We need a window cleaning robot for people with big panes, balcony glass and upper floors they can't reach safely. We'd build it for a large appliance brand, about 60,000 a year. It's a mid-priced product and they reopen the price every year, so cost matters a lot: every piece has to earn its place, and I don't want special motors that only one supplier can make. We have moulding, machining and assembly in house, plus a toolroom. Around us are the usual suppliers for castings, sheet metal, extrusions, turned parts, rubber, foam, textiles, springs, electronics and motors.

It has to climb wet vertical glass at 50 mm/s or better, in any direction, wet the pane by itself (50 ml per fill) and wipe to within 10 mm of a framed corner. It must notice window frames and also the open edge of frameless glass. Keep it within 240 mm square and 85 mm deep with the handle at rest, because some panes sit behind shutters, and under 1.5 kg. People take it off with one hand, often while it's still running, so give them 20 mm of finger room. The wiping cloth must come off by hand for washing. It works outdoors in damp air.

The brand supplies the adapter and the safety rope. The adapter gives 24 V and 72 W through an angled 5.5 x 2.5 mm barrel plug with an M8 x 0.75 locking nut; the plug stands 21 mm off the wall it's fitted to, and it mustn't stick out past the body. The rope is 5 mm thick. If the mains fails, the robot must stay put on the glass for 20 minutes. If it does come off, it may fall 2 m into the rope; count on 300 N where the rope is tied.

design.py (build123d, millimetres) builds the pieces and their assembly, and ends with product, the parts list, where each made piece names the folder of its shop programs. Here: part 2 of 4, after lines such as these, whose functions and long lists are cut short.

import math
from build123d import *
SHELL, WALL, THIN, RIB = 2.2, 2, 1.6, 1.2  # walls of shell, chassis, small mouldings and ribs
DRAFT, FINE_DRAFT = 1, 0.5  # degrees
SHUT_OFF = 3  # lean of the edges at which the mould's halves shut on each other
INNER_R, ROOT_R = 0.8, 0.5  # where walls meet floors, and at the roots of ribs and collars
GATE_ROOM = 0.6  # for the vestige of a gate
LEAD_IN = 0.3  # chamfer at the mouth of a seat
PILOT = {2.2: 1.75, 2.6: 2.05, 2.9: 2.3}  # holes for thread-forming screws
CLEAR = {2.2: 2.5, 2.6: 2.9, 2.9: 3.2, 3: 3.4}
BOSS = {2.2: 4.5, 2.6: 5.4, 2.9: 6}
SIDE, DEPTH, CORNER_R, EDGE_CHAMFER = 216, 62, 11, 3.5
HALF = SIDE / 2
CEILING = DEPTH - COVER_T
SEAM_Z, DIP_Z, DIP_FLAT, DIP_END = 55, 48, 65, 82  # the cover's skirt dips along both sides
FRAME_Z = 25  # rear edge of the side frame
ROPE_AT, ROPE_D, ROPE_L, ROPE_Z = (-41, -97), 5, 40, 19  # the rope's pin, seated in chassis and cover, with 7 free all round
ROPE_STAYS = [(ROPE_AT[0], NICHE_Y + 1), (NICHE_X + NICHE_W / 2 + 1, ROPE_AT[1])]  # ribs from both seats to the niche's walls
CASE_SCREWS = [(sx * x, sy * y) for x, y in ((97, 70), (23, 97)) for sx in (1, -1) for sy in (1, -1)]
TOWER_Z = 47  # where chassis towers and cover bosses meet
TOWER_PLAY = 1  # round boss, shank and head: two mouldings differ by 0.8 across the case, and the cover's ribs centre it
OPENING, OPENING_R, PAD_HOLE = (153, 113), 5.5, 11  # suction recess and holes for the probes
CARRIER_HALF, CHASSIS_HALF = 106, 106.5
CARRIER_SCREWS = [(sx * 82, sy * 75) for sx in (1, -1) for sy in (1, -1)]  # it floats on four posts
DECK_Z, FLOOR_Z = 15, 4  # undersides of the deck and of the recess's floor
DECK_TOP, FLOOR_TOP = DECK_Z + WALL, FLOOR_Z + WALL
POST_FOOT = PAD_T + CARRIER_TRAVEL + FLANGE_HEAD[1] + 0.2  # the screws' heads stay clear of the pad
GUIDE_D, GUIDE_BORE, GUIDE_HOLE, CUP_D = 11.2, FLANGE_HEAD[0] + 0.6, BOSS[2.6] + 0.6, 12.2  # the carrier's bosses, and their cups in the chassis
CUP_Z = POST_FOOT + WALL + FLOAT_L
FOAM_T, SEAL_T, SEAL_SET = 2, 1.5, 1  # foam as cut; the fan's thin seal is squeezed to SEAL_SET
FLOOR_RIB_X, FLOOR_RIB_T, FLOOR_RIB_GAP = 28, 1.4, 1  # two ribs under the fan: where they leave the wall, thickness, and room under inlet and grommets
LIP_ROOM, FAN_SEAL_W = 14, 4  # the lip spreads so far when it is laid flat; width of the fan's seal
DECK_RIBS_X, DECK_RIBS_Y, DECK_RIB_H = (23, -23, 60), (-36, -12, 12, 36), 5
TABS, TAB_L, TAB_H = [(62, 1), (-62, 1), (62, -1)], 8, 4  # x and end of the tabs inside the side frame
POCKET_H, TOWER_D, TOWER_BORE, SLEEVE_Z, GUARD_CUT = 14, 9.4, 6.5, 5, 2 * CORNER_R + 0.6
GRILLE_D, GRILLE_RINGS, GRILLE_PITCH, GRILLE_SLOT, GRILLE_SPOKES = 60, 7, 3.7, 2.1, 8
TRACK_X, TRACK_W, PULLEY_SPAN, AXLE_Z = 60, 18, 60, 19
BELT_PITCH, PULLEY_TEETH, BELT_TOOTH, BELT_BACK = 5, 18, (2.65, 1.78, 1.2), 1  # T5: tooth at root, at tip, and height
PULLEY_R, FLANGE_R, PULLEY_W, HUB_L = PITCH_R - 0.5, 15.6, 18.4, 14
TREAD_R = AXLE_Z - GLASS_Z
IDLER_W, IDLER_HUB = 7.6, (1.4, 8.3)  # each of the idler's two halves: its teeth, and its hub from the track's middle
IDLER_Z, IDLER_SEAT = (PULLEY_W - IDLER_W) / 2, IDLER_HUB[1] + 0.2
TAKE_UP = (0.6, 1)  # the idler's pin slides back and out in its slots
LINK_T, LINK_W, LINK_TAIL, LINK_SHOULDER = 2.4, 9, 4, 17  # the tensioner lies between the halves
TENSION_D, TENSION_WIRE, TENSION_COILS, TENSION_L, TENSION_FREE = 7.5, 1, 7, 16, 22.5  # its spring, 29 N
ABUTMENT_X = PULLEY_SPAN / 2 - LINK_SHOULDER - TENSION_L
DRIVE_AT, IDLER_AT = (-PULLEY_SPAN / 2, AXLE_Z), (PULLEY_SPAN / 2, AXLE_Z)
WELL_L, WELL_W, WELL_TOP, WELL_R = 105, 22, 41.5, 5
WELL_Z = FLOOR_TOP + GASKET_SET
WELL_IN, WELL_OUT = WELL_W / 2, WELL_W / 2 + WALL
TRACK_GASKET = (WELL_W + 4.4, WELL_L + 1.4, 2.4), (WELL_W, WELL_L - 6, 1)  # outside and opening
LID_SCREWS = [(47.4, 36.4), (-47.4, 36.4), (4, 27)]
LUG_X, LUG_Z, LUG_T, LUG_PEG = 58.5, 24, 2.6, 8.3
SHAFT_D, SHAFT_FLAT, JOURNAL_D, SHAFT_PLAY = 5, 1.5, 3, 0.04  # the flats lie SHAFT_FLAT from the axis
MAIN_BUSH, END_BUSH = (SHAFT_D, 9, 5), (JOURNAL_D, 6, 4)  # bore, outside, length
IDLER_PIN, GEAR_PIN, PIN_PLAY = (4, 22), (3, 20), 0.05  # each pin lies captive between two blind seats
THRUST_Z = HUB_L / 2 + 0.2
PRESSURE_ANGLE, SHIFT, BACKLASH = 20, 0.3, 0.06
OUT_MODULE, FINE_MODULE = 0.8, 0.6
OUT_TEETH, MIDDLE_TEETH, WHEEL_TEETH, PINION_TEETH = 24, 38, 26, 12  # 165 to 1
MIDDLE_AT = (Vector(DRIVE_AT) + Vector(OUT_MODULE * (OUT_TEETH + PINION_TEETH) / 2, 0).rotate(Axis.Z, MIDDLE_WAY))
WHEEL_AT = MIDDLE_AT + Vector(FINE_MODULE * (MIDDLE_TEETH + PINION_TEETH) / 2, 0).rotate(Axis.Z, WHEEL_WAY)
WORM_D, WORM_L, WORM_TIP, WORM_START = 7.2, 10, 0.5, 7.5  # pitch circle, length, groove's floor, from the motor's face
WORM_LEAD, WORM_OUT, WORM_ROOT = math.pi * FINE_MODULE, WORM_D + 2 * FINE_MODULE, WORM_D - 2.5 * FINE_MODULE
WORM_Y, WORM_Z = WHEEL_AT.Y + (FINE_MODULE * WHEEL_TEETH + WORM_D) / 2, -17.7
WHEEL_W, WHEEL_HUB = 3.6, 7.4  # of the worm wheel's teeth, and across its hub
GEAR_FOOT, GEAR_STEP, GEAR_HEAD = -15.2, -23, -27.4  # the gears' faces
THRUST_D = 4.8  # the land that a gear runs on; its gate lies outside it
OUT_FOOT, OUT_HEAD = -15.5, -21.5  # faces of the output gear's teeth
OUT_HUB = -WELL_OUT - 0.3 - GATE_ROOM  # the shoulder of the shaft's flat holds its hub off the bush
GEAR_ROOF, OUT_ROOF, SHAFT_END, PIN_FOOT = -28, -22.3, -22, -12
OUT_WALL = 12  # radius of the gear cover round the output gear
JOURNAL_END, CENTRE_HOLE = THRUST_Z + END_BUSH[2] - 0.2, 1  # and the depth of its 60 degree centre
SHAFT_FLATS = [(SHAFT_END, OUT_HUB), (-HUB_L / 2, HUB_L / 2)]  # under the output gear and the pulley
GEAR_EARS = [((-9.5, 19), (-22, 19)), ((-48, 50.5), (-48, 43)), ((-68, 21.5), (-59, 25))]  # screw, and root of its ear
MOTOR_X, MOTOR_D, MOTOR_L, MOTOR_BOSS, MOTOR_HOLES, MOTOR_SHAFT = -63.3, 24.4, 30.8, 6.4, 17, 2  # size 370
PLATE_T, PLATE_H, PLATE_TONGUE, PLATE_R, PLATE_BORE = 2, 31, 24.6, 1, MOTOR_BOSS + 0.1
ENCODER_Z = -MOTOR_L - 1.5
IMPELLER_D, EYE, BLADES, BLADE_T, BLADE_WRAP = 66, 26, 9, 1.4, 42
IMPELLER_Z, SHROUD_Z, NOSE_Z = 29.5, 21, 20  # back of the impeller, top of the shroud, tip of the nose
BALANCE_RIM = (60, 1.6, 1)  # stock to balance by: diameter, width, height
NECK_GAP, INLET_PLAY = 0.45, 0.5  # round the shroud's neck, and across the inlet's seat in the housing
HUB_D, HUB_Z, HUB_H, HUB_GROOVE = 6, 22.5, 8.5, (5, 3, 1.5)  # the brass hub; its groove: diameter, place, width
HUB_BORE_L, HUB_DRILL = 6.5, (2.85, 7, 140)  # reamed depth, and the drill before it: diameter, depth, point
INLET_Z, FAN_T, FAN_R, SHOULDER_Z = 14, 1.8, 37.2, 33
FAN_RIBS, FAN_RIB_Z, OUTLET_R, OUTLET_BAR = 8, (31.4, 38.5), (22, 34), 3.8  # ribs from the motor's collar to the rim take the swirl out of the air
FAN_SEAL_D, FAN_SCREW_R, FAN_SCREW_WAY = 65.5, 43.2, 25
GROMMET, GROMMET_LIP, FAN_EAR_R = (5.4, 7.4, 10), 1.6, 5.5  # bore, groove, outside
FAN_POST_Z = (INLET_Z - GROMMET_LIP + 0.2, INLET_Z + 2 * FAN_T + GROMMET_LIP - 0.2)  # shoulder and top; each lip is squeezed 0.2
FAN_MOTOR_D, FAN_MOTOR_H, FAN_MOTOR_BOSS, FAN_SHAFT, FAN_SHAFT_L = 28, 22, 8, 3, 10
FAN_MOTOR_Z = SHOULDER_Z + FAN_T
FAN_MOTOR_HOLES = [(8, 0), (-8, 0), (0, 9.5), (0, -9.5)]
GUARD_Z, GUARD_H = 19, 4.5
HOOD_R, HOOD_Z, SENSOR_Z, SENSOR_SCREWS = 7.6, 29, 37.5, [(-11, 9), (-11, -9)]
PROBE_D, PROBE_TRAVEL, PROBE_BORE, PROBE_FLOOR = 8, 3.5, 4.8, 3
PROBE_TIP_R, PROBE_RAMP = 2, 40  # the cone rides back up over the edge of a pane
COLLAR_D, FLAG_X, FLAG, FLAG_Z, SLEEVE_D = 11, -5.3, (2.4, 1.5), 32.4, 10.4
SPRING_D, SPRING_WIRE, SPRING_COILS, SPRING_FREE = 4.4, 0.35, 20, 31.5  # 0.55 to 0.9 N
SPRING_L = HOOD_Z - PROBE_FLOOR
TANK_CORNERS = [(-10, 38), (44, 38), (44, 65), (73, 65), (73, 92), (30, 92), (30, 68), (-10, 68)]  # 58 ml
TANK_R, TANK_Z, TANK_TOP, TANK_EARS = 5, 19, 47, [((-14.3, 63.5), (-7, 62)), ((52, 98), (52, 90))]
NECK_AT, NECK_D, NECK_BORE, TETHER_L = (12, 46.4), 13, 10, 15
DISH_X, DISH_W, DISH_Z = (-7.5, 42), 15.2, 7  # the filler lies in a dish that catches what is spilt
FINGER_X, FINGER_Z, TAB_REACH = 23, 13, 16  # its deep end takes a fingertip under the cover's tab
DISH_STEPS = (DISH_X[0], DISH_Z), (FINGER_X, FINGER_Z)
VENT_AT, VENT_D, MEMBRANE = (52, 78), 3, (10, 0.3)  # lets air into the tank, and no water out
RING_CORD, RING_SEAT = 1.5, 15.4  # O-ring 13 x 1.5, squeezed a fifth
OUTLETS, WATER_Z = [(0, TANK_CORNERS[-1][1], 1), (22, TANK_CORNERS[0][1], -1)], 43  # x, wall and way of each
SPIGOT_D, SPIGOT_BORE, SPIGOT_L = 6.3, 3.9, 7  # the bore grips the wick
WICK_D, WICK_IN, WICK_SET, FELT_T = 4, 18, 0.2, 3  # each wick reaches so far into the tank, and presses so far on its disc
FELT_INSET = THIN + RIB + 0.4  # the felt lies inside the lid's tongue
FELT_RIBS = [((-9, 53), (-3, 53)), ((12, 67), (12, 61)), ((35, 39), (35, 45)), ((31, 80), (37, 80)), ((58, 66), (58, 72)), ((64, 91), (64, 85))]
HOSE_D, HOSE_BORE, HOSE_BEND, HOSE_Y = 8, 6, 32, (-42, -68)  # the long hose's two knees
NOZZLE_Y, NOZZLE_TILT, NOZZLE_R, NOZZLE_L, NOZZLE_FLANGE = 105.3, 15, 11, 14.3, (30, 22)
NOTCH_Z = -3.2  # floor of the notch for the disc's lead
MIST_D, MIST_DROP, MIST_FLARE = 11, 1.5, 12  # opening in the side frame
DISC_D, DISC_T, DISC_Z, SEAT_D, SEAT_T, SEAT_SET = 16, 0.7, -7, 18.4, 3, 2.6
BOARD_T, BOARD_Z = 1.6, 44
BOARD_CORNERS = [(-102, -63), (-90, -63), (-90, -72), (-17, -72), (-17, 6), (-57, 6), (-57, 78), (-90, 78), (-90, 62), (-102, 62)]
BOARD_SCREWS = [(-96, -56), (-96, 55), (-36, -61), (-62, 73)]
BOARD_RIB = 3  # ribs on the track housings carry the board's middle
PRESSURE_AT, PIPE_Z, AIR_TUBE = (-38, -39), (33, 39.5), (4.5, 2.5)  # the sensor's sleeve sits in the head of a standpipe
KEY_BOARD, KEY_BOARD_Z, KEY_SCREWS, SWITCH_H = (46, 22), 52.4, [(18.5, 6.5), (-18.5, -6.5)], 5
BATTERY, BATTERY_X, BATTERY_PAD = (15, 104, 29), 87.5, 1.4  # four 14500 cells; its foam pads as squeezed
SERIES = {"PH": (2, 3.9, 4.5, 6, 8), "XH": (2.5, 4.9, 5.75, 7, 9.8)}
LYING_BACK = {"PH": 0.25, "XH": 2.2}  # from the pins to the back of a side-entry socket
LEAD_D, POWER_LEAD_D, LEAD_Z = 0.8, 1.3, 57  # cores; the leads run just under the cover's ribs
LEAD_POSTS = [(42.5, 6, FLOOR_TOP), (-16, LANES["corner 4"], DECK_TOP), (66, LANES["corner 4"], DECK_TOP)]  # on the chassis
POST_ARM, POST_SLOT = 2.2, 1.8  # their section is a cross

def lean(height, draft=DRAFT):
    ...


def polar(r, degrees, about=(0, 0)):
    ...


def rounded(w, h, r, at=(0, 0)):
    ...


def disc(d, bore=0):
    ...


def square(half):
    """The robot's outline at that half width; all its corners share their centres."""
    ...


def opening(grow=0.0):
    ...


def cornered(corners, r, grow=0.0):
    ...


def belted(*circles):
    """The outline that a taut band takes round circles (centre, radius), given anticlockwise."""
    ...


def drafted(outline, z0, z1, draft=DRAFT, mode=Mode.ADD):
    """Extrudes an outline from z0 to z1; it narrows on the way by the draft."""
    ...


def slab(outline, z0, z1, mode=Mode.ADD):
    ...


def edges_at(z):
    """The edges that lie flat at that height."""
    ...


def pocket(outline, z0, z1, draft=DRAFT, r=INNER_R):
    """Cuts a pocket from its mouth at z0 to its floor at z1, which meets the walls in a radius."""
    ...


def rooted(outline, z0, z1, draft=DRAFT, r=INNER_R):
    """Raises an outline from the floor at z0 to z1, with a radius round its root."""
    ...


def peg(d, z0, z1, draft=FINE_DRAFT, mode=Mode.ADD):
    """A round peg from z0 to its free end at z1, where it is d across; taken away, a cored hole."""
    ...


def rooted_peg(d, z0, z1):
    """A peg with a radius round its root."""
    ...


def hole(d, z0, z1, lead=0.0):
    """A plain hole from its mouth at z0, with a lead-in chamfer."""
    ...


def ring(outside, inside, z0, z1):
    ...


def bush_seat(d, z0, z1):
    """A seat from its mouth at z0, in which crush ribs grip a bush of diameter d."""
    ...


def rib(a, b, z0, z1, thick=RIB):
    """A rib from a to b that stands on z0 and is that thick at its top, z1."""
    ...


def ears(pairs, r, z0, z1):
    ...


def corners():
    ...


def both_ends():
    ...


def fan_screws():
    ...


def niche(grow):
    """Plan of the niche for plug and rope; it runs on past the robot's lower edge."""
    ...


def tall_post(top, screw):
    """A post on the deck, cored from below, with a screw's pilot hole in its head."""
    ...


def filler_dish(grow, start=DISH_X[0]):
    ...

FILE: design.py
def make_chassis():
    lug_seat = LUG_Z + lean(WELL_IN, FINE_DRAFT)
    with BuildPart() as chassis:
        drafted(square(CHASSIS_HALF), FRAME_Z, DECK_Z)
        rooted(opening(-0.3), DECK_Z, FLOOR_Z)
        fillet(chassis.edges().group_by(Axis.Z)[0], 1.5)
        with BuildPart(mode=Mode.SUBTRACT) as room:
            drafted(square(CHASSIS_HALF - WALL), FRAME_Z, DECK_TOP)
            drafted(niche(WALL + 0.1), DECK_TOP, FRAME_Z, FINE_DRAFT, Mode.SUBTRACT)  # the wall round the niche
            fillet(room.edges().group_by(Axis.Z)[0], INNER_R)
        with corners():
            peg(GUARD_CUT, FRAME_Z, GUARD_Z, SHUT_OFF, Mode.SUBTRACT)
        # tabs inside the side frame, and the deck's ribs
        tab = HALF - SHELL - lean(SEAM_Z - FRAME_Z) - 0.1 - THIN / 2
        with both_ends():
            rib((tab, -TAB_L / 2), (tab, TAB_L / 2), DECK_TOP, FRAME_Z + TAB_H, THIN - 0.2)
            for x in DECK_RIBS_X:
                rib((x, OPENING[1] / 2 - 1), (x, CHASSIS_HALF - 1.5), DECK_TOP, TANK_Z)
        for x, end in TABS:
            rib((x - TAB_L / 2, end * tab), (x + TAB_L / 2, end * tab), DECK_TOP, FRAME_Z + TAB_H, THIN - 0.2)
        for y in DECK_RIBS_Y:
            rib((1 - OPENING[0] / 2, y), (1.5 - CHASSIS_HALF, y), DECK_TOP, DECK_TOP + DECK_RIB_H)
            rib((BATTERY_X + BATTERY[0] / 2 + 1.1, y), (CHASSIS_HALF - 1.5, y), DECK_TOP, DECK_TOP + DECK_RIB_H)
        pocket(niche(0.1), FRAME_Z, DECK_TOP, SHUT_OFF)
        rooted(rounded(BATTERY[0] + 3.8, BATTERY[1] + 3.8, 2.5, (BATTERY_X, 0)), DECK_TOP, DECK_TOP + POCKET_H, FINE_DRAFT)
        pocket(rounded(BATTERY[0] + 0.8, BATTERY[1] + 0.8, 1, (BATTERY_X, 0)), DECK_TOP + POCKET_H, DECK_TOP, FINE_DRAFT)
        # the suction recess
        pocket(opening(-0.25 - WALL), DECK_TOP, FLOOR_TOP)
        ring(FAN_SEAL_D + 7.2, FAN_SEAL_D + 4.6, FLOOR_TOP, FLOOR_TOP + 0.8)
        # two ribs run from wall to wall, through fan posts and standpipe, and keep the floor up against the tracks' gaskets
        wall, pipe = OPENING[1] / 2 - THIN, Vector(PRESSURE_AT)
        knees = [(-FLOOR_RIB_X, wall), polar(FAN_SCREW_R, FAN_SCREW_WAY + 180), pipe, (pipe.X, -wall)]
        with both_ends():
            for start, end in zip(knees, knees[1:]):
                rib(start, end, FLOOR_TOP, INLET_Z - FLOOR_RIB_GAP, FLOOR_RIB_T)
        with fan_screws():
            peg(GROMMET[2] + 2 * FLOOR_RIB_GAP, INLET_Z, FAN_POST_Z[0] - FLOOR_RIB_GAP, DRAFT, Mode.SUBTRACT)
            rooted_peg(GROMMET[1] + 0.6, FLOOR_TOP, FAN_POST_Z[0])
            peg(GROMMET[0] - 0.1, *FAN_POST_Z)
            hole(PILOT[2.6], FAN_POST_Z[1], FAN_POST_Z[1] - 8.6, LEAD_IN)
            peg(4, FLOOR_Z, FAN_POST_Z[1] - 10, mode=Mode.SUBTRACT)
        with both_ends():
            post = polar(FAN_SCREW_R, FAN_SCREW_WAY + 90)
            rib(post + (0, GROMMET[1] / 2), (post.X, OPENING[1] / 2 - THIN), FLOOR_TOP, FAN_POST_Z[0] - 1)
        with GridLocations(2 * TRACK_X, 2 * LUG_X, 2, 2):
            peg(BOSS[2.9], DECK_TOP, lug_seat)
            hole(PILOT[2.9], lug_seat, DECK_TOP - 0.5, LEAD_IN)
        with GridLocations(2 * (TRACK_X + LUG_PEG), 2 * LUG_X, 2, 2):
            peg(2.5, DECK_TOP, LUG_Z + LUG_T)
        # the filler's dish, through which the tank's neck and its cover's tether pass
        for start, z in DISH_STEPS:
            drafted(filler_dish(WALL, start), FLOOR_TOP, z + WALL)
        with Locations(NECK_AT):
            peg(RING_SEAT + 2 * THIN, FLOOR_TOP, DISH_Z + WALL + 3)
        for start, z in DISH_STEPS:
            drafted(filler_dish(0, start), FLOOR_Z, z, mode=Mode.SUBTRACT)
        with Locations(NECK_AT):
            hole(RING_SEAT, DISH_Z + WALL + 3, DISH_Z + WALL, 2 * LEAD_IN)
            hole(NECK_D + 0.4, DISH_Z + WALL, DISH_Z)
            with Locations((-TETHER_L, 0)):
                hole(3, DISH_Z, DISH_Z + WALL)
        # the standpipe holds the sleeve all round, so that the pressure sensor's port enters it as the board goes down
        with Locations(PRESSURE_AT):
            rooted_peg(AIR_TUBE[0] + 2.4, FLOOR_TOP, PIPE_Z[1])
            peg(AIR_TUBE[0] - 0.1, PIPE_Z[1], PIPE_Z[0], mode=Mode.SUBTRACT)
            peg(AIR_TUBE[1], PIPE_Z[0] - THIN, PIPE_Z[0], 0, Mode.SUBTRACT)
            peg(AIR_TUBE[0] - 0.5, FLOOR_Z, PIPE_Z[0] - THIN, mode=Mode.SUBTRACT)
        with corners():
            peg(SLEEVE_D, DECK_Z, SLEEVE_Z)
            peg(PROBE_D + 0.3, DECK_TOP, SLEEVE_Z, mode=Mode.SUBTRACT)
            with Locations(*SENSOR_SCREWS):
                tall_post(HOOD_Z, 2.6)
        with Locations(*CASE_SCREWS):
            rooted_peg(TOWER_D, DECK_TOP, TOWER_Z + 1.5)
            hole(BOSS[2.9] + TOWER_PLAY, TOWER_Z + 1.5, TOWER_Z, LEAD_IN)
            peg(TOWER_BORE, DECK_Z, TOWER_Z - WALL, mode=Mode.SUBTRACT)
            hole(2.9 + TOWER_PLAY, TOWER_Z, TOWER_Z - WALL)
        # cups for the carrier's springs, each with the post that guides it
        with Locations(*CARRIER_SCREWS):
            rooted_peg(CUP_D + 2 * THIN, DECK_TOP, CUP_Z + WALL)
            peg(CUP_D, DECK_Z, CUP_Z, mode=Mode.SUBTRACT)
            peg(BOSS[2.6], CUP_Z, POST_FOOT)
            hole(PILOT[2.6], POST_FOOT, POST_FOOT + 8.6, LEAD_IN)
            peg(2.6, CUP_Z + WALL, POST_FOOT + 10, mode=Mode.SUBTRACT)
        with Locations(*BOARD_SCREWS):
            tall_post(BOARD_Z, 2.6)
        with Locations(*[screw for screw, _ in TANK_EARS]):
            tall_post(TANK_TOP, 2.6)
        # slotted posts hold the corner sensors' leads, and the cover shuts their slots
        for x, y, foot in LEAD_POSTS:
            with Locations((x, y)):
                rib((0, -POST_ARM), (0, POST_ARM), foot, CEILING - 0.7)
                rib((-POST_ARM, 0), (POST_ARM, 0), foot, LEAD_Z - 2 * POST_SLOT)
                drafted(rounded(2 * POST_ARM, POST_SLOT + 0.1, 0.2), CEILING, LEAD_Z - POST_SLOT, DRAFT, Mode.SUBTRACT)
        for end in ROPE_STAYS:
            rib(ROPE_AT, end, DECK_TOP, FRAME_Z - 0.5, THIN)
        with Locations(ROPE_AT):
            rooted_peg(2 * ROPE_D, DECK_TOP, FRAME_Z)
            hole(ROPE_D + 0.1, FRAME_Z, ROPE_Z, LEAD_IN)
            peg(3, DECK_Z, ROPE_Z - THIN, mode=Mode.SUBTRACT)
        # the fan's grille and the tracks' openings
        with BuildSketch() as grille:
            for k in range(GRILLE_RINGS):
                Circle(GRILLE_D / 2 - k * GRILLE_PITCH)
                Circle(GRILLE_D / 2 - k * GRILLE_PITCH - GRILLE_SLOT, mode=Mode.SUBTRACT)
            with PolarLocations(0, GRILLE_SPOKES // 2, angular_range=180):
                Rectangle(GRILLE_D + 1, THIN, mode=Mode.SUBTRACT)
            with GridLocations(2 * TRACK_X, 0, 2, 1):
                RectangleRounded(WELL_W, WELL_L - 15, 2)
        slab(grille.sketch, FLOOR_Z, FLOOR_TOP, Mode.SUBTRACT)
    return chassis.part


# Corner sensor


def hood(grow):
    return belted(((0, 0), HOOD_R + grow), (SENSOR_SCREWS[0], 5 + grow), (SENSOR_SCREWS[1], 5 + grow))


def make_sensor_case():
    roof, stop = HOOD_Z + THIN, DECK_TOP + THIN + PROBE_TRAVEL
    with BuildPart() as case:
        peg(2 * (CORNER_R - lean(GUARD_H)), GUARD_Z, GUARD_Z + GUARD_H, DRAFT)
        fillet(case.edges().group_by(Axis.Z)[-1], 0.8)
        drafted(hood(0), GUARD_Z, roof)
        drafted(hood(-1.4), GUARD_Z, HOOD_Z, mode=Mode.SUBTRACT)
        # the guard is hollow beyond the wall that it stands on
        peg(2 * CORNER_R - 3.4, GUARD_Z, GUARD_Z + GUARD_H - THIN, DRAFT, Mode.SUBTRACT)
        peg(PROBE_BORE + 2.2, HOOD_Z, stop)
        peg(PROBE_BORE - 0.1, stop, HOOD_Z, mode=Mode.SUBTRACT)
        slab(rounded(FLAG[0] + 0.5, FLAG[1] + 0.5, 0.4, (FLAG_X, 0)), HOOD_Z, roof, Mode.SUBTRACT)
        with Locations(*SENSOR_SCREWS):
            peg(BOSS[2.6] + 0.2, roof, SENSOR_Z)
            peg(CLEAR[2.6], SENSOR_Z, HOOD_Z, mode=Mode.SUBTRACT)
    return case.part


def make_probe():
    foot, collar = PROBE_D / 2 - lean(DECK_TOP, FINE_DRAFT), DECK_TOP + THIN
    with BuildPart() as probe:
        with BuildSketch(Plane.XZ):
            with BuildLine():
                tip = CenterArc((0, PROBE_TIP_R), PROBE_TIP_R, -90, PROBE_RAMP)
                ramp = PolarLine(tip @ 1, foot - (tip @ 1).X, PROBE_RAMP, length_mode=LengthMode.HORIZONTAL)
                Polyline(ramp @ 1, (PROBE_D / 2 + 0.02, DECK_TOP), (COLLAR_D / 2, DECK_TOP), (COLLAR_D / 2, collar), (0, collar), tip @ 0)
            make_face()
        revolve(axis=Axis.Z)
        drafted(rounded(FLAG[0] + 0.2, FLAG[1] + 0.2, 0.4, (FLAG_X, 0)), DECK_TOP, FLAG_Z, FINE_DRAFT)
        peg(PROBE_BORE - 0.1, collar, PROBE_FLOOR, mode=Mode.SUBTRACT)
    return probe.part


def make_probe_spring():
    with BuildPart() as spring:
        ring(SPRING_D, SPRING_D - 2 * SPRING_WIRE, 0, SPRING_L)
    return spring.part




def well(grow=0.0):
    """Side view of the closed well in which a track runs; a smaller one is open toward the glass."""
    foot = WELL_Z - 2 * WELL_R * (grow < 0)
    with BuildSketch() as outline:
        with Locations((0, foot)):
            Rectangle(WELL_L + 2 * grow, WELL_TOP + grow - foot, align=(Align.CENTER, Align.MIN))
        fillet(outline.vertices().group_by(Axis.Y)[-1], WELL_R + grow)
    return outline.sketch


def gear_room(grow):
    """Outlines of the deep part of the gear case: round the gears and the worm, and round the motor plate."""
    gears = belted((MIDDLE_AT, 12.6 + grow), ((MOTOR_X + 5.5, WORM_Y + 2.8), 3 + grow), (WHEEL_AT, 9.1 + grow))
    return gears, rounded(6 + 2 * grow, PLATE_H + 0.5 + 2 * grow, 0.4 + grow, (MOTOR_X + 2.8, WORM_Y))


def motor_way(start, z0, z1):
    """Cuts the way for the motor's can, from start backward."""
    drafted(rounded(20, PLATE_TONGUE + 0.2 + 2 * lean(z1 - z0, FINE_DRAFT), 0.3, (start - 10, WORM_Y)), z0, z1, FINE_DRAFT, Mode.SUBTRACT)


def motor_window():
    """Cuts the gear cover's window for the can; the motor plate shuts it."""
    flare = lean(GEAR_ROOF - THIN + WELL_OUT, SHUT_OFF)
    with BuildSketch() as window:
        with Locations((MOTOR_X + flare, WORM_Y)):
            Rectangle(20, PLATE_TONGUE + 0.2 + 2 * flare, align=(Align.MAX, Align.CENTER))
    drafted(window.sketch, GEAR_ROOF - THIN, -WELL_OUT, SHUT_OFF, Mode.SUBTRACT)


def idler_seat(wall, floor):
    """A boss on the wall with the slot in which the idler's pin slides."""
    mouth = math.copysign(IDLER_SEAT, wall)
    slot = lambda r: belted(((-TAKE_UP[0], 0), r), ((TAKE_UP[1], 0), r))
    r = (IDLER_PIN[0] + PIN_PLAY) / 2
    with Locations(IDLER_AT):
        slab(slot(IDLER_PIN[0]), wall, mouth)
        slab(slot(r), mouth, floor, Mode.SUBTRACT)
        drafted(slot(r + LEAD_IN), mouth, mouth + math.copysign(LEAD_IN, wall), 45, Mode.SUBTRACT)


def abutment(wide):
    return rounded(WALL + 0.4, wide, 0.6, (ABUTMENT_X - WALL / 2 - 0.2, AXLE_Z))


def lugged_well():
    """The well with its two lugs for the chassis."""
    draft = lean(WELL_IN, FINE_DRAFT)
    with BuildSketch() as outline:
        add(well())
        with Locations((0, LUG_Z + LUG_T / 2 + draft)):
            RectangleRounded(2 * (LUG_X + 5), LUG_T + 2 * draft, 0.4)
        fillet(outline.vertices().filter_by(lambda v: abs(v.X) < LUG_X and abs(v.Y - LUG_Z) < 2 * LUG_T), WALL / 2)
    return outline.sketch


def make_track_housing():
    with BuildPart() as housing:
        for outline in (lugged_well(), *gear_room(THIN)):
            slab(outline, -WELL_IN, -WELL_OUT)
        ears(GEAR_EARS[1:], 3.6, -WELL_IN, -WELL_OUT)
        drafted(lugged_well(), -WELL_IN, WELL_IN, FINE_DRAFT)
        pocket(well(-WALL), WELL_IN, -WELL_IN, FINE_DRAFT, WALL / 2)
        # the lugs' gussets and holes, and ribs under the main board
        for end in (1, -1):
            with BuildSketch(Plane.XY.offset(-WELL_OUT)):
                foot = WELL_L / 2 - 1
                Polygon(*[(end * x, y) for x, y in ((foot, LUG_Z + 1), (LUG_X + 4, LUG_Z + 1), (foot, LUG_Z + 12))][::end], align=None)
            extrude(amount=WALL)
            with Locations(Pos(end * LUG_X, 0, 0) * Rot(-90, 0, 0)):
                hole(CLEAR[2.9], LUG_Z - 1, LUG_Z + LUG_T + 1)
                slab(rounded(2.8, 8, 1.3, (0, -LUG_PEG - 2.6)), LUG_Z - 1, LUG_Z + LUG_T + 1, Mode.SUBTRACT)
            drafted(rounded(THIN, 4, 0.4, (end * BOARD_RIB, BOARD_Z - 2)), -WELL_OUT, WELL_IN, FINE_DRAFT)
        with Locations(*LID_SCREWS[:2]):
            peg(BOSS[2.6] + 1, -WELL_IN, WELL_IN)
        with Locations(LID_SCREWS[2]):
            peg(BOSS[2.6], -WELL_IN, WELL_IN)
        with Locations(*LID_SCREWS):
            hole(PILOT[2.6], WELL_IN, WELL_IN - 7.5, LEAD_IN)
            peg(2.8, -WELL_OUT, WELL_IN - 9, mode=Mode.SUBTRACT)
        with Locations(*[screw for screw, _ in GEAR_EARS]):
            peg(BOSS[2.6], -WELL_IN, -WELL_OUT + 8.5)
            hole(PILOT[2.6], -WELL_OUT, -WELL_OUT + 7.2, LEAD_IN)
        with Locations(DRIVE_AT):
            peg(MAIN_BUSH[1] + 2 * WALL, -WELL_IN, -THRUST_Z)
            bush_seat(MAIN_BUSH[1], -WELL_OUT, MAIN_BUSH[2] - WELL_OUT)
            hole(SHAFT_D + 2, -WELL_OUT, 0)
        idler_seat(-WELL_IN, -IDLER_PIN[1] / 2)
        # the fork that the tensioner's spring stands on, and its two stays
        drafted(abutment(LINK_W + 2), -WELL_IN, TENSION_D / 2 + 1, FINE_DRAFT)
        with Locations((ABUTMENT_X, AXLE_Z)):
            drafted(rounded(3 * WALL, LINK_TAIL + 0.5, 0.3, (-1, 0)), TENSION_D / 2 + 1, -LINK_T / 2 - 0.2, FINE_DRAFT, Mode.SUBTRACT)
            with GridLocations(0, LINK_W + 0.4, 1, 2):
                rib((-1.4, 0), (-7, 0), -WELL_IN, TENSION_D / 2)
        with Locations(MIDDLE_AT, WHEEL_AT):
            peg(GEAR_PIN[0] + 2 * WALL, -WELL_OUT, GEAR_FOOT + 0.2 + GATE_ROOM)
            peg(THRUST_D, GEAR_FOOT + 0.2 + GATE_ROOM, GEAR_FOOT + 0.2, 0)
            hole(GEAR_PIN[0] + PIN_PLAY, GEAR_FOOT + 0.2, PIN_FOOT, LEAD_IN)
        motor_way(MOTOR_X + PLATE_T + 0.1, -WELL_OUT, -WELL_IN)
    return housing.part


def make_track_lid():
    with BuildPart() as lid:
        slab(well(), WELL_IN, WELL_OUT)
        # a lip inside the well's roof and ends locates the lid
        with GridLocations(WELL_L - 2 * WALL - RIB - 0.3, 0, 2, 1):
            slab(rounded(RIB, 5, 0.4, (0, WELL_Z + 4)), WELL_IN, WELL_IN - 1.5)
        slab(rounded(PULLEY_SPAN - 22, RIB, 0.4, (0, WELL_TOP - WALL - RIB / 2 - 0.15)), WELL_IN, WELL_IN - 1.5)
        with Locations(DRIVE_AT):
            peg(END_BUSH[1] + 2 * WALL, WELL_IN, THRUST_Z)
            bush_seat(END_BUSH[1], THRUST_Z, THRUST_Z + END_BUSH[2])
        idler_seat(WELL_IN, IDLER_PIN[1] / 2 + 0.2)
        drafted(abutment(LINK_TAIL - 0.1), WELL_IN, LINK_T / 2 + 0.2, FINE_DRAFT)  # shuts the tensioner's fork
        with Locations(*LID_SCREWS):
            hole(CLEAR[2.6], WELL_OUT, WELL_IN)
    return lid.part


def make_gear_cover():
    with BuildPart() as cover:
        for outline, draft in zip(gear_room(THIN), (DRAFT, FINE_DRAFT)):
            drafted(outline, -WELL_OUT, GEAR_ROOF - THIN, draft)
        with Locations(DRIVE_AT):
            peg(2 * OUT_WALL - 0.4, -WELL_OUT, OUT_ROOF - THIN, DRAFT)
        ears(GEAR_EARS, 3.6, -WELL_OUT, -WELL_OUT - WALL)
        gears, plate = gear_room(0)
        pocket(gears, -WELL_OUT, GEAR_ROOF)
        drafted(plate, -WELL_OUT, GEAR_ROOF, FINE_DRAFT, Mode.SUBTRACT)
        with Locations(DRIVE_AT):
            pocket(disc(2 * (OUT_WALL - 1.5 + lean(OUT_ROOF + WELL_OUT))), -WELL_OUT, OUT_ROOF)
        # two ribs make grooves for the motor plate
        with Locations((MOTOR_X + PLATE_T + 0.9, WORM_Y)), GridLocations(0, PLATE_H - 0.6, 1, 2):
            rib((0, -1), (0, 1), GEAR_ROOF, -WELL_OUT)
        with Locations(MIDDLE_AT, WHEEL_AT):
            pin_end = PIN_FOOT - GEAR_PIN[1] - 0.2
            peg(2 * GEAR_PIN[0], GEAR_HEAD - 0.2, pin_end - RIB)
            hole(GEAR_PIN[0] + PIN_PLAY, GEAR_HEAD - 0.2, pin_end, 2 * LEAD_IN)
        with Locations(*[screw for screw, _ in GEAR_EARS]):
            hole(CLEAR[2.6], -WELL_OUT, -WELL_OUT - WALL)
        motor_window()
    return cover.part


def flatted(d, flat):
    with BuildSketch() as outline:
        Circle(d / 2)
        with Locations((flat, 0)):
            Rectangle(d, d, align=(Align.MIN, Align.CENTER), mode=Mode.SUBTRACT)
    return outline.sketch


def pulley(wide, hub):
    """T5 pulley with one flange; hub: where its hub ends, on the flange's side and on the other."""
    root, tip, high = BELT_TOOTH
    edge, rim = wide / 2, PULLEY_R - high - 1.9
    with BuildPart() as wheel:
        with BuildSketch() as teeth:
            Circle(PULLEY_R)
            with PolarLocations(PULLEY_R, PULLEY_TEETH, 90):
                Polygon((0.2, root / 2 + 0.25), (-high - 0.2, tip / 2 + 0.05), (-high - 0.2, -tip / 2 - 0.05), (0.2, -root / 2 - 0.25), align=None, mode=Mode.SUBTRACT)
        drafted(teeth.sketch, -edge, edge, FINE_DRAFT)
        peg(2 * FLANGE_R, -edge, -edge - RIB, 0)
        for side, face, end in ((1, edge, hub[1]), (-1, -edge - RIB, hub[0])):
            peg(2 * rim, face, side * WALL / 2, mode=Mode.SUBTRACT)
            peg(SHAFT_D + 2 * WALL + 0.4, 0, end)
            at_hub, at_rim = edges_at(side * WALL / 2).sort_by(SortBy.RADIUS)
            fillet(at_hub, ROOT_R)
            fillet(at_rim, INNER_R)
            with PolarLocations(0, 5):
                rib((SHAFT_D / 2 + 1, 0), (rim + 0.5, 0), side * WALL / 2, end - side)
    return wheel.part


def make_drive_pulley():
    with BuildPart() as wheel:
        add(pulley(PULLEY_W, (-HUB_L / 2, HUB_L / 2)))
        for side in (1, -1):
            drafted(flatted(SHAFT_D + 2 * lean(HUB_L / 2, FINE_DRAFT), SHAFT_FLAT + 0.02 + lean(HUB_L / 2, FINE_DRAFT)), side * HUB_L / 2, 0, FINE_DRAFT, Mode.SUBTRACT)
        with Locations((0, 0, -HUB_L / 2)):
            peg(SHAFT_D, 0, 2 * LEAD_IN, 45, Mode.SUBTRACT)
    return wheel.part


def make_idler_pulley():
    """One half: two face each other on the pin, and their flanges guide both edges of the track."""
    inner, outer = (IDLER_Z - end for end in IDLER_HUB)
    with BuildPart() as wheel:
        add(pulley(IDLER_W, (outer, inner)))
        hole(IDLER_PIN[0] + 0.15, inner, outer, LEAD_IN)
    return wheel.part


def make_tensioner():
    """Its eye pushes the idler's pin along the slots; its tail runs through the spring and the fork."""
    tail = LINK_SHOULDER + TENSION_L + 5
    with BuildPart() as link:
        with BuildSketch():
            Circle(LINK_W / 2)
            Rectangle(LINK_SHOULDER, LINK_W, align=(Align.MAX, Align.CENTER))
            Rectangle(tail, LINK_TAIL, align=(Align.MAX, Align.CENTER))
        extrude(amount=LINK_T / 2, both=True)
        chamfer(link.edges().filter_by(Axis.Z).group_by(Axis.X)[0], 2 * LEAD_IN)
        hole(IDLER_PIN[0] + PIN_PLAY, LINK_T / 2, -LINK_T / 2, LEAD_IN)
    return link.part


def make_tension_spring():
    with BuildPart() as spring:
        ring(TENSION_D, TENSION_D - 2 * TENSION_WIRE, 0, TENSION_L)
    return spring.part


def along_track(r):
    """Places on the track at r from the pulleys' axes, a tooth apart, with x pointing outward."""
    straight, turn = round(PULLEY_SPAN / BELT_PITCH), 360 / PULLEY_TEETH
    half = [Pos(PULLEY_SPAN / 2 - k * BELT_PITCH, 0) * Rot(0, 0, 90) for k in range(straight)]
    half += [Pos(-PULLEY_SPAN / 2, 0) * Rot(0, 0, 90 + k * turn) for k in range(PULLEY_TEETH // 2)]
    return Locations(*[Rot(0, 0, end) * place * Pos(r, 0) for end in (0, 180) for place in half])


def make_track_belt():
    """Timing belt T5; its glass cords lie on the pitch line."""
    root, tip, high = BELT_TOOTH
    with BuildPart() as belt:
        with BuildSketch():
            SlotCenterToCenter(PULLEY_SPAN, 2 * (PULLEY_R + BELT_BACK))
            SlotCenterToCenter(PULLEY_SPAN, 2 * PULLEY_R, mode=Mode.SUBTRACT)
            with along_track(PULLEY_R):
                Polygon((0.3, root / 2 + 0.05), (-high, tip / 2 - 0.05), (-high, 0.05 - tip / 2), (0.3, -root / 2 - 0.05), align=None)
        extrude(amount=TRACK_W / 2, both=True)
    return belt.part


def make_track():
    """The soft tread, cured onto the belt's back."""
    with BuildPart() as track:
        with BuildSketch():
            SlotCenterToCenter(PULLEY_SPAN, 2 * TREAD_R)
            SlotCenterToCenter(PULLEY_SPAN, 2 * (PULLEY_R + BELT_BACK), mode=Mode.SUBTRACT)
            with along_track(TREAD_R):
                Rectangle(RIB, RIB, mode=Mode.SUBTRACT)  # tread grooves, which drain the water
        extrude(amount=TRACK_W / 2, both=True)
    return track.part


def toothed(module, teeth, shift=0.0):
    """Involute teeth, the first centred on x; each flank is one arc."""
    angle = math.radians(PRESSURE_ANGLE)
    pitch = module * teeth / 2
    base, tip, root = pitch * math.cos(angle), pitch + module * (1 + shift), pitch - module * (1.25 - shift)
    involute = lambda r: math.tan(math.acos(base / r)) - math.acos(base / r)
    half = lambda r: math.degrees((math.pi / 2 + 2 * shift * math.tan(angle) - BACKLASH / module) / teeth + involute(pitch) - involute(r))
    start = max(base, root)
    with BuildSketch() as outline:
        with BuildLine():
            for k in range(teeth):
                mid = 360 * k / teeth
                for side in (1, -1):
                    ThreePointArc(*[polar(r, mid + side * half(r)) for r in (start, (start + tip) / 2, tip)])
                    if root < start:
                        Line(polar(root, mid + side * half(start)), polar(start, mid + side * half(start)))
                CenterArc((0, 0), tip, mid - half(tip), 2 * half(tip))
                CenterArc((0, 0), root, mid + half(start), 360 / teeth - 2 * half(start))
        make_face()
    return outline.sketch


def cored(outside, inside, face, floor):
    """A ring-shaped hollow in a gear's face."""
    with BuildPart(mode=Mode.PRIVATE) as hollow:
        peg(outside, face, floor, 0)
        hole(inside, face, floor)
    add(hollow.part, mode=Mode.SUBTRACT)


def make_output_gear():
    foot, head = OUT_FOOT, OUT_HEAD
    with BuildPart() as gear:
        slab(toothed(OUT_MODULE, OUT_TEETH, -SHIFT), foot, head)
        peg(SHAFT_D + 2 * WALL, foot, OUT_HUB, 0)
        peg(SHAFT_D + 2 * WALL, head, SHAFT_END, 0)
        cored(13.4, SHAFT_D + 2 * WALL, foot, foot - WALL)
        cored(13.4, SHAFT_D + 2 * WALL, head, head + WALL)
        drafted(flatted(SHAFT_D + 0.16, SHAFT_FLAT + 0.1), -WELL_OUT, SHAFT_END, FINE_DRAFT, Mode.SUBTRACT)
    return gear.part


def make_middle_gear():
    with BuildPart() as gear:
        slab(toothed(OUT_MODULE, PINION_TEETH, SHIFT), GEAR_FOOT, GEAR_STEP)
        slab(toothed(FINE_MODULE, MIDDLE_TEETH, -SHIFT), GEAR_STEP, GEAR_HEAD)
        cored(17.5, 7, GEAR_HEAD, GEAR_STEP - WALL)
        hole(GEAR_PIN[0] + 0.15, GEAR_FOOT, GEAR_HEAD, LEAD_IN)
    return gear.part


def make_worm_wheel():
    """Its teeth are straight, so that it leaves the mould without unscrewing."""
    with BuildPart() as gear:
        slab(toothed(FINE_MODULE, WHEEL_TEETH), WORM_Z + WHEEL_W / 2, WORM_Z - WHEEL_W / 2)
        slab(toothed(FINE_MODULE, PINION_TEETH, SHIFT), WORM_Z - WHEEL_W / 2, GEAR_HEAD)
        peg(WHEEL_HUB, WORM_Z, GEAR_FOOT, 0)
        cored(11, WHEEL_HUB, WORM_Z + WHEEL_W / 2, WORM_Z + 0.3)
        hole(GEAR_PIN[0] + 0.15, GEAR_FOOT, GEAR_HEAD, LEAD_IN)
    return gear.part


def make_worm():
    """Single start, right hand, run in PAO grease with PTFE; its lead angle of 4.8 degrees only just holds the robot when the motor stops."""
    spread = lean((WORM_OUT - WORM_ROOT) / 2 + 0.1, PRESSURE_ANGLE)
    with BuildLine() as turn:
        Helix(WORM_LEAD, WORM_LEAD, WORM_D / 2)
    with BuildPart() as groove:
        with BuildSketch(Plane.XZ):
            Polygon((WORM_ROOT / 2, -WORM_TIP / 2), (WORM_OUT / 2 + 0.1, -WORM_TIP / 2 - spread), (WORM_OUT / 2 + 0.1, WORM_TIP / 2 + spread), (WORM_ROOT / 2, WORM_TIP / 2), align=None)
        sweep(path=turn.line, is_frenet=True)
    with BuildPart() as worm:
        with Locations(Rot(0, 0, 45)):
            peg(WORM_OUT, 0, WORM_L, 0)
        for k in range(-1, math.ceil(WORM_L / WORM_LEAD) + 1):
            with Locations((0, 0, k * WORM_LEAD)):
                add(groove.part, mode=Mode.SUBTRACT)
        hole(MOTOR_SHAFT, 0, WORM_L)
    return worm.part


def make_drive_shaft():
    with BuildPart() as shaft:
        peg(SHAFT_D - SHAFT_PLAY, SHAFT_END, HUB_L / 2, 0)
        peg(JOURNAL_D - SHAFT_PLAY, HUB_L / 2, JOURNAL_END, 0)
        chamfer(shaft.edges().group_by(Axis.Z)[0] + shaft.edges().group_by(Axis.Z)[-1], LEAD_IN)
        peg(0, JOURNAL_END, JOURNAL_END - CENTRE_HOLE, 30, Mode.SUBTRACT)
        with Locations((SHAFT_FLAT + SHAFT_D / 2, 0)):
            for start, end in SHAFT_FLATS:
                slab(rounded(SHAFT_D, 2 * SHAFT_D, 0.1), start, end, Mode.SUBTRACT)
    return shaft.part


def motor_plate_corners():
    """About the motor's axis: x toward the worm wheel, y toward the gear cover's roof."""
    head, shoulder, tongue = WORM_Z - GEAR_ROOF - 0.1, WORM_Z + WELL_OUT, WORM_Z + WELL_IN
    half = [(PLATE_TONGUE / 2, tongue), (PLATE_TONGUE / 2, shoulder), (PLATE_H / 2, shoulder), (PLATE_H / 2, head)]
    return half + [(-x, y) for x, y in half[::-1]]


def make_motor_plate():
    with BuildPart() as plate:
        with BuildSketch() as outline:
            Polygon(*motor_plate_corners(), align=None)
            fillet(outline.vertices().filter_by(lambda v: abs(v.X) > PLATE_TONGUE / 2 + 1 or v.Y < WORM_Z + WELL_OUT - 1), PLATE_R)
            Circle(PLATE_BORE / 2, mode=Mode.SUBTRACT)
            with GridLocations(MOTOR_HOLES, 0, 2, 1):
                Circle(CLEAR[3] / 2, mode=Mode.SUBTRACT)
        extrude(amount=PLATE_T)
    return plate.part


def make_track_gasket():
    with BuildPart() as gasket:
        with BuildSketch():
            RectangleRounded(*TRACK_GASKET[0])
            RectangleRounded(*TRACK_GASKET[1], mode=Mode.SUBTRACT)
        extrude(amount=FOAM_T)
    return gasket.part

def make_track_motor():
    with BuildPart() as can:
        peg(MOTOR_D, 0, -MOTOR_L, 0)
        fillet(can.edges().filter_by(GeomType.CIRCLE), 0.9)
        peg(MOTOR_BOSS, 1.8, ENCODER_Z, 0)
        with GridLocations(MOTOR_HOLES, 0, 2, 1):
            hole(3, 0, -3.5)
            slab(rounded(0.6, 2.4, 0.1), -MOTOR_L, ENCODER_Z)  # terminals
        hole(MOTOR_SHAFT + 0.08, 1.8, ENCODER_Z)
    return can.part


def make_motor_shaft():
    with BuildPart() as shaft:
        peg(MOTOR_SHAFT, ENCODER_Z - 4.5, WORM_START, 0)
        peg(MOTOR_SHAFT + 0.04, WORM_START, WORM_START + WORM_L - 1, 0)  # knurled for the worm
        chamfer(shaft.edges().group_by(Axis.Z)[-1], 0.2)
    return shaft.part


def make_encoder_magnet():
    with BuildPart() as magnet:
        ring(12, MOTOR_SHAFT, ENCODER_Z - 2, ENCODER_Z - 4.5)
    return magnet.part


def make_encoder_board():
    with BuildPart() as board:
        ring(22, 4, ENCODER_Z, ENCODER_Z - 1.2)
        with PolarLocations(7.6, 2, -45, 180):
            slab(rounded(1.5, 4, 0.3), ENCODER_Z - 1.2, ENCODER_Z - 4.4)  # Hall sensors
        slab(rounded(3, 10, 0.3, (-8.2, 0)), ENCODER_Z - 1.2, ENCODER_Z - 4.2)  # where the lead leaves
    return board.part


# Fan


def fan_ears(z0, z1):
    with fan_screws():
        ears([((0, 0), (FAN_R - FAN_SCREW_R, 0))], FAN_EAR_R, z0, z1)
        hole(GROMMET[1], z0, z1)


def make_fan_inlet():
    top, foot = INLET_Z + FAN_T, FLOOR_TOP + SEAL_SET
    with BuildPart() as inlet:
        peg(2 * FAN_R, INLET_Z, top, 0)
        fan_ears(INLET_Z, top)
        peg(FAN_SEAL_D + THIN, INLET_Z, foot, DRAFT)
        peg(FAN_SEAL_D - THIN - 0.2, foot, INLET_Z, DRAFT, Mode.SUBTRACT)
        fillet(edges_at(INLET_Z).filter_by(lambda e: e.is_closed and e.radius > FAN_EAR_R), INNER_R)
        with BuildPart():  # centres the housing
            seat = 2 * (FAN_R - FAN_T) - INLET_PLAY
            ring(seat, seat - 2 * RIB, top, top + 1.5)
            peg(seat - 2 * LEAD_IN, top, top + 1.5, 45, Mode.INTERSECT)
        ring(EYE + 6.6, EYE + 2.6 + 2 * NECK_GAP, top, SHROUD_Z - THIN - 0.8)  # gap seal round the shroud's neck
        inside, outside = edges_at(top).filter_by(lambda e: e.is_closed and EYE / 2 < e.radius < EYE).sort_by(SortBy.RADIUS)
        fillet(inside, ROOT_R)
        fillet(outside, INNER_R)
        hole(EYE, INLET_Z, top, 0.8)
    return inlet.part


def fan_bay(inner, outer, bar):
    """The first bay between two of the housing's ribs, which are bar wide."""
    with BuildSketch() as bay:
        add(disc(2 * outer, 2 * inner))
        split(bisect_by=Plane.XZ.offset(-bar / 2), keep=Keep.BOTTOM)
        split(bisect_by=Plane.XZ.rotated((0, 0, 360 / FAN_RIBS)).offset(bar / 2), keep=Keep.TOP)
        fillet(bay.vertices(), RIB)
    return bay.sketch


def make_fan_housing():
    """The motor stands on a ribbed roof, close behind the impeller: it whirls at 520 Hz and more, and runs at 400.
    The roof is shut under the main board, and the air leaves on the other side."""
    foot, (vane, top) = INLET_Z + FAN_T, FAN_RIB_Z
    rim = FAN_R - FAN_T - lean(SHOULDER_Z - foot)
    with BuildPart() as housing:
        peg(2 * (FAN_R - lean(top - foot)), foot, top, DRAFT)
        fan_ears(foot, foot + FAN_T)
        pocket(disc(2 * (FAN_R - FAN_T)), foot, SHOULDER_Z)
        with PolarLocations(0, FAN_RIBS):
            pocket(fan_bay(FAN_MOTOR_D / 2 + 0.3 + THIN, rim, THIN), top, FAN_MOTOR_Z)
            rib((FAN_MOTOR_D / 2, 0), (rim + 0.5, 0), SHOULDER_Z, vane, THIN)
        with PolarLocations(0, FAN_RIBS // 2, -90, 180):
            slab(fan_bay(*OUTLET_R, OUTLET_BAR), SHOULDER_Z, FAN_MOTOR_Z, Mode.SUBTRACT)
        pocket(disc(FAN_MOTOR_D + 0.6 + 2 * lean(top - FAN_MOTOR_Z)), top, FAN_MOTOR_Z, r=ROOT_R)
        hole(FAN_MOTOR_BOSS + 0.05, FAN_MOTOR_Z, SHOULDER_Z, LEAD_IN)
        with Locations(*FAN_MOTOR_HOLES):
            hole(CLEAR[3], FAN_MOTOR_Z, SHOULDER_Z)
    return housing.part


def make_fan_grommet():
    bore, groove, outside = GROMMET
    with BuildPart() as grommet:
        ring(outside, bore, -GROMMET_LIP, 2 * FAN_T + GROMMET_LIP)
        fillet(grommet.edges().filter_by(GeomType.CIRCLE).group_by(SortBy.RADIUS)[-1], 0.8)
        with BuildPart(mode=Mode.SUBTRACT):
            ring(outside, groove, 0, 2 * FAN_T)
    return grommet.part


def blade(grow):
    inner, outer = EYE / 2 + 2, IMPELLER_D / 2 - 1.5
    with BuildSketch() as outline:
        SlotArc(Edge.make_three_point_arc(polar(inner, 0), polar((inner + outer) / 2, 0.55 * BLADE_WRAP), polar(outer, BLADE_WRAP)), BLADE_T + 2 * grow)
    return outline.sketch


def make_impeller_hub():
    """Knurled outside, and reamed for a press fit on the motor's ground shaft."""
    (groove, place, wide), (drill, depth, angle) = HUB_GROOVE, HUB_DRILL
    with BuildPart() as hub:
        peg(HUB_D, 0, HUB_H, 0)
        chamfer(hub.edges().group_by(Axis.Z)[-1], LEAD_IN)
        with BuildPart(mode=Mode.SUBTRACT):
            ring(HUB_D, groove, place, place + wide)
        hole(FAN_SHAFT, HUB_H, HUB_H - HUB_BORE_L, LEAD_IN)
        hole(drill, HUB_H, HUB_H - depth)
        peg(0, HUB_H - depth, HUB_H - depth - lean(drill / 2, 90 - angle / 2), angle / 2, Mode.SUBTRACT)
    return hub.part


def make_impeller():
    """Moulded round its hub. Welded and pressed on the motor, it is balanced to G6.3 by nicking the rim on its back, through the housing's outlets."""
    groove, place, wide = HUB_GROOVE
    with BuildPart() as impeller:
        peg(IMPELLER_D, IMPELLER_Z, IMPELLER_Z - THIN, 0)
        ring(BALANCE_RIM[0] + BALANCE_RIM[1], BALANCE_RIM[0] - BALANCE_RIM[1], IMPELLER_Z, IMPELLER_Z + BALANCE_RIM[2])
        peg(HUB_D + 2.6, IMPELLER_Z - THIN, HUB_Z - 0.5, 5)
        peg(WALL + 1, HUB_Z - 0.5, NOSE_Z, math.degrees(math.atan((HUB_D + 2.6 - WALL - 1) / 2 / (HUB_Z - 0.5 - NOSE_Z))))
        with PolarLocations(0, BLADES):
            drafted(blade(0), IMPELLER_Z - THIN, SHROUD_Z - 0.4, FINE_DRAFT)
        fillet(edges_at(IMPELLER_Z - THIN).filter_by(lambda e: e.radius < IMPELLER_D / 2 - 0.1 or not e.is_closed), BLADE_T / 2)
        hole(HUB_D, IMPELLER_Z, HUB_Z)
        ring(HUB_D, groove, HUB_Z + place, HUB_Z + place + wide)
    return impeller.part


def make_impeller_shroud():
    with BuildPart() as shroud:
        peg(IMPELLER_D, SHROUD_Z, SHROUD_Z - THIN, 0)
        peg(EYE + 2.6, SHROUD_Z - THIN, INLET_Z + FAN_T + 0.6)
        peg(EYE, SHROUD_Z, INLET_Z, mode=Mode.SUBTRACT)
        with PolarLocations(0, BLADES):
            slab(blade(0), SHROUD_Z, SHROUD_Z - 0.4, Mode.SUBTRACT)  # the blades are welded into these grooves
    return shroud.part


def make_fan_seal():
    with BuildPart() as seal:
        ring(FAN_SEAL_D + FAN_SEAL_W, FAN_SEAL_D - FAN_SEAL_W, 0, SEAL_T)
    return seal.part


def make_fan_motor():
    """Can with two ball bearings; a hole in its back lets the press's anvil reach the shaft. z runs from its face toward the shaft."""
    with BuildPart() as can:
        peg(FAN_MOTOR_D, 0, -FAN_MOTOR_H, 0)
        chamfer(can.edges().filter_by(GeomType.CIRCLE), 0.5)
        peg(FAN_MOTOR_BOSS, 0, 1.5, 0)
        with Locations(*FAN_MOTOR_HOLES):
            hole(3, 0, -4)
        hole(FAN_SHAFT + 0.1, 1.5, -FAN_MOTOR_H)
    return can.part


def make_fan_motor_shaft():
    with BuildPart() as shaft:
        peg(FAN_SHAFT + 0.02, WALL + 0.1 - FAN_MOTOR_H, FAN_SHAFT_L, 0)
        chamfer(shaft.edges().group_by(Axis.Z)[-1], LEAD_IN)
    return shaft.part


# Tank and nozzles


def tank_plan(grow=0.0):
    return cornered(TANK_CORNERS, TANK_R, grow)


def tank_room():
    with BuildPart() as room:
        drafted(tank_plan(-THIN), TANK_TOP, TANK_Z + THIN)
        fillet(room.edges().group_by(Axis.Z)[0], INNER_R)
    return room.part


def outlets():
    """The tank's spigots: z runs out of its wall."""
    return Locations(*[Pos(x, y, WATER_Z) * Rot(-90 * way, 0, 0) for x, y, way in OUTLETS])


def spigot(root):
    peg(SPIGOT_D, root, SPIGOT_L - 0.6, DRAFT)
    peg(SPIGOT_D - 2 * lean(0.6, 20), SPIGOT_L - 0.6, SPIGOT_L, 20)


def make_tank():
    with BuildPart() as tank:
        drafted(tank_plan(), TANK_TOP, TANK_Z)
        fillet(tank.edges().group_by(Axis.Z)[0], 2 * INNER_R)
        with outlets():
            spigot(-1)
        with Locations(NECK_AT):
            peg(NECK_D, TANK_Z, DISH_Z)
            chamfer(tank.edges().group_by(Axis.Z)[0], LEAD_IN)
            peg(NECK_BORE - 2 * lean(TANK_Z + THIN - DISH_Z, FINE_DRAFT), DISH_Z, TANK_Z + THIN, mode=Mode.SUBTRACT)
        add(tank_room(), mode=Mode.SUBTRACT)
        for root, tip in FELT_RIBS:  # they press the felt against the lid
            rib(root, tip, TANK_Z + THIN, TANK_TOP - FELT_T + 0.3, RIB - 0.2)
        with outlets():
            peg(SPIGOT_BORE - 0.1, SPIGOT_L, -THIN - 1, mode=Mode.SUBTRACT)
    return tank.part


def make_tank_lid():
    with BuildPart() as lid:
        slab(tank_plan(), TANK_TOP, TANK_TOP + THIN)
        ears(TANK_EARS, 3.4, TANK_TOP, TANK_TOP + THIN)
        with BuildSketch() as tongue:
            add(tank_plan(-THIN - 0.15))
            add(tank_plan(-THIN - 0.15 - RIB), mode=Mode.SUBTRACT)
        slab(tongue.sketch, TANK_TOP, TANK_TOP - 1.5)
        with Locations(*[screw for screw, _ in TANK_EARS]):
            hole(CLEAR[2.6], TANK_TOP + THIN, TANK_TOP)
        with Locations(VENT_AT):
            hole(VENT_D, TANK_TOP + THIN, TANK_TOP)
    return lid.part


def make_tank_felt():
    """It lines the lid, which lies parallel to the pane, so it dips into the last water at every heading, and feeds both wicks."""
    with BuildPart() as felt:
        slab(tank_plan(-FELT_INSET), 0, FELT_T)
        with Locations(VENT_AT):
            hole(MEMBRANE[0], 0, FELT_T)
    return felt.part


def make_vent_membrane():
    with BuildPart() as membrane:
        peg(MEMBRANE[0], 0, MEMBRANE[1], 0)
    return membrane.part


def make_tank_cover():
    """A hollow plug, tethered by its own stud in the dish; its beaded tab stands free over the dish's deep end."""
    with BuildPart() as cap:
        for reach, r in ((-TETHER_L, 3), (TAB_REACH, 4.5)):
            slab(belted(((0, 0), NECK_D / 2 + 0.5), ((reach, 0), r)), 0, -1.5)
        peg(NECK_BORE + 0.5, 0, 5, 0)
        chamfer(cap.edges().group_by(Axis.Z)[-1], 0.6)
        peg(NECK_BORE - 2.5, -1.5, 3.5, DRAFT, Mode.SUBTRACT)
        slab(rounded(2, 6, 0.9, (TAB_REACH + 1.8, 0)), 0, 1.5)
        with Locations((-TETHER_L, 0)):
            peg(3.1, 0, WALL, 0)
            peg(2, WALL, WALL + 2.5, 20)
    return cap.part


def disc_plane():
    """The mesh disc leans, so that the mist meets the glass."""
    return Pos(0, 0, DISC_Z) * Rot(NOZZLE_TILT, 0, 0)


def lead_notch(z):
    drafted(rounded(2.4, 8, 0.5, (0, NOZZLE_R - 0.6)), 0, z, SHUT_OFF, Mode.SUBTRACT)


def make_nozzle_body():
    pocket = 2 * (NOZZLE_R - THIN)
    with BuildPart() as body:
        peg(2 * NOZZLE_R - 0.3, -THIN, -NOZZLE_L)
        split(bisect_by=Plane(disc_plane()).offset(-SEAT_SET / 2 - THIN), keep=Keep.TOP)
        peg(DISC_D - 4 + 2 * THIN, DISC_Z, -NOZZLE_L)
        with Locations(Pos(0, 0, -NOZZLE_L) * Rot(180, 0, 0)):
            spigot(0)
        with BuildPart(mode=Mode.SUBTRACT):
            peg(pocket - 0.1, -THIN, -NOZZLE_L)
            split(bisect_by=Plane(disc_plane()).offset(-SEAT_SET / 2), keep=Keep.TOP)
            peg(DISC_D - 4, -THIN, THIN - NOZZLE_L)
            peg(SPIGOT_BORE - 0.1, -NOZZLE_L - SPIGOT_L, THIN - NOZZLE_L)
        lead_notch(NOTCH_Z)
    return body.part


def make_nozzle_cap():
    with BuildPart() as cap:
        peg(SEAT_D, -THIN, -NOZZLE_L)
        split(bisect_by=Plane(disc_plane()).offset(SEAT_SET / 2), keep=Keep.TOP)
        peg(DISC_D - 1.4, -NOZZLE_L, -THIN, mode=Mode.SUBTRACT)
        slab(rounded(*NOZZLE_FLANGE, 2), -THIN, 0)
        with Locations((0, -1)):
            hole(MIST_D + 1, 0, -THIN)
        lead_notch(DISC_Z)
    return cap.part


def make_nozzle_seal():
    with BuildPart() as seal:
        ring(SEAT_D, DISC_D - 3, -SEAT_T / 2, SEAT_T / 2)
        hole(DISC_D, -DISC_T / 2, DISC_T / 2)
    return seal.part


def make_mesh_disc():
    with BuildPart() as disc:
        peg(DISC_D, -DISC_T / 2, DISC_T / 2, 0)
        hole(DISC_D / 2, DISC_T / 2, -0.1)
        with Locations((0, 0), *PolarLocations(1.4, 6).locations):
            hole(0.8, 0, -DISC_T)
    return disc.part


def nozzle_seat(way):
    """A nozzle's own axes: the top one for 1, the bottom one for -1."""
    return Plane(origin=(0, way * NOZZLE_Y, WATER_Z), x_dir=(-way, 0, 0), z_dir=(0, way, 0)).location


def water_way(outlet, inside, end, d, bore=0):
    """Sweeps a cord or hose from so far inside the tank's outlet to so far from the robot's middle."""
    x, y, way = outlet
    points = [Vector(*at, WATER_Z) for at in [(x, y - way * inside), *([(x, HOSE_Y[0]), (0, HOSE_Y[1])] if x else []), (0, way * end)]]
    with BuildPart() as swept:
        with BuildLine() as path:
            FilletPolyline(*points, radius=HOSE_BEND) if x else Line(*points)
        with BuildSketch(Plane(origin=points[0], z_dir=(0, way, 0))):
            Circle(d / 2)
            if bore:
                Circle(bore / 2, mode=Mode.SUBTRACT)
        sweep(path=path.line)
    return swept.part


def hose(outlet):
    """Silicone hose 6 x 8; it sheathes a wick."""
    return water_way(outlet, -0.8, NOZZLE_Y - NOZZLE_L - 0.8, HOSE_D, HOSE_BORE)


def wick(outlet):
    """Fibre cord, held in both spigots. It lifts the water from the tank's felt to the back of the mesh, so that neither head nor priming is needed."""
    with BuildPart() as cord:
        add(water_way(outlet, WICK_IN, NOZZLE_Y, WICK_D))
        split(bisect_by=Plane(nozzle_seat(outlet[2]) * disc_plane()).offset(WICK_SET - DISC_T / 2), keep=Keep.BOTTOM)
    return cord.part


def make_short_hose():
    return hose(OUTLETS[0])


def make_long_hose():
    return hose(OUTLETS[1])


def make_short_wick():
    return wick(OUTLETS[0])


def make_long_wick():
    return wick(OUTLETS[1])


def make_hose_tie():
    with BuildPart() as tie:
        ring(HOSE_D + 1.6, HOSE_D - 0.4, 2.2, 4.7)
        slab(rounded(3.4, 4.4, 0.5, (HOSE_D / 2 + 2, 0)), 1.4, 5.5)
    return tie.part


def make_air_tube():
    with BuildPart() as tube:
        ring(*AIR_TUBE, *PIPE_Z)
    return tube.part


def make_o_ring():
    with BuildPart() as seal:
        Torus((NECK_D + RING_CORD) / 2, RING_CORD / 2)
    return seal.part


# Electrics


def bare_board(outline, holes, d):
    with BuildPart() as board:
        slab(outline, 0, BOARD_T)
        with Locations(*holes):
            hole(d, 0, BOARD_T)
    return board.part


def main_board_plan():
    return cornered(BOARD_CORNERS, 2)


def button_board_plan():
    return rounded(*KEY_BOARD, 2)


def sensor_board_plan():
    return hood(-0.4)


def make_main_board():
    return bare_board(main_board_plan(), BOARD_SCREWS, CLEAR[2.6])


def make_button_board():
    return bare_board(button_board_plan(), KEY_SCREWS, CLEAR[2.2])


def make_sensor_board():
    return bare_board(sensor_board_plan(), SENSOR_SCREWS, CLEAR[2.6])


def plug_seat(series, lying):
    """From the middle of a socket's pins to its own axes, in which the plug comes down z."""
    wide = SERIES[series][2]
    return Pos(0, -LYING_BACK[series], wide / 2) * Rot(90, 0, 0) if lying else Pos(0, -0.55, 0)


def make_socket(series, pins, lying):
    pitch, more, wide, high, _ = SERIES[series]
    with BuildPart() as socket:
        with Locations(plug_seat(series, lying)):
            slab(rounded(pitch * (pins - 1) + more, wide, 0.2), 0, high)
            slab(rounded(pitch * (pins - 1) + more - 1.2, wide - 1.2, 0.1), 1.5, high, Mode.SUBTRACT)
            slab(rounded(1.4, 2, 0.1, (0, wide / 2)), 3, high, Mode.SUBTRACT)  # keyway
    return socket.part


def make_plug(series, pins, lying):
    pitch, more, wide, high, mated = SERIES[series]
    with BuildPart() as plug:
        with Locations(plug_seat(series, lying)):
            slab(rounded(pitch * (pins - 1) + more - 1.3, wide - 1.3, 0.1), 1.5, high)
            slab(rounded(pitch * (pins - 1) + more, wide - 0.4, 0.2), high + 0.1, mated)
            slab(rounded(1.2, 2, 0.1, (0, wide / 2 - 1.2)), 3.2, high + 0.1)  # key
    return plug.part
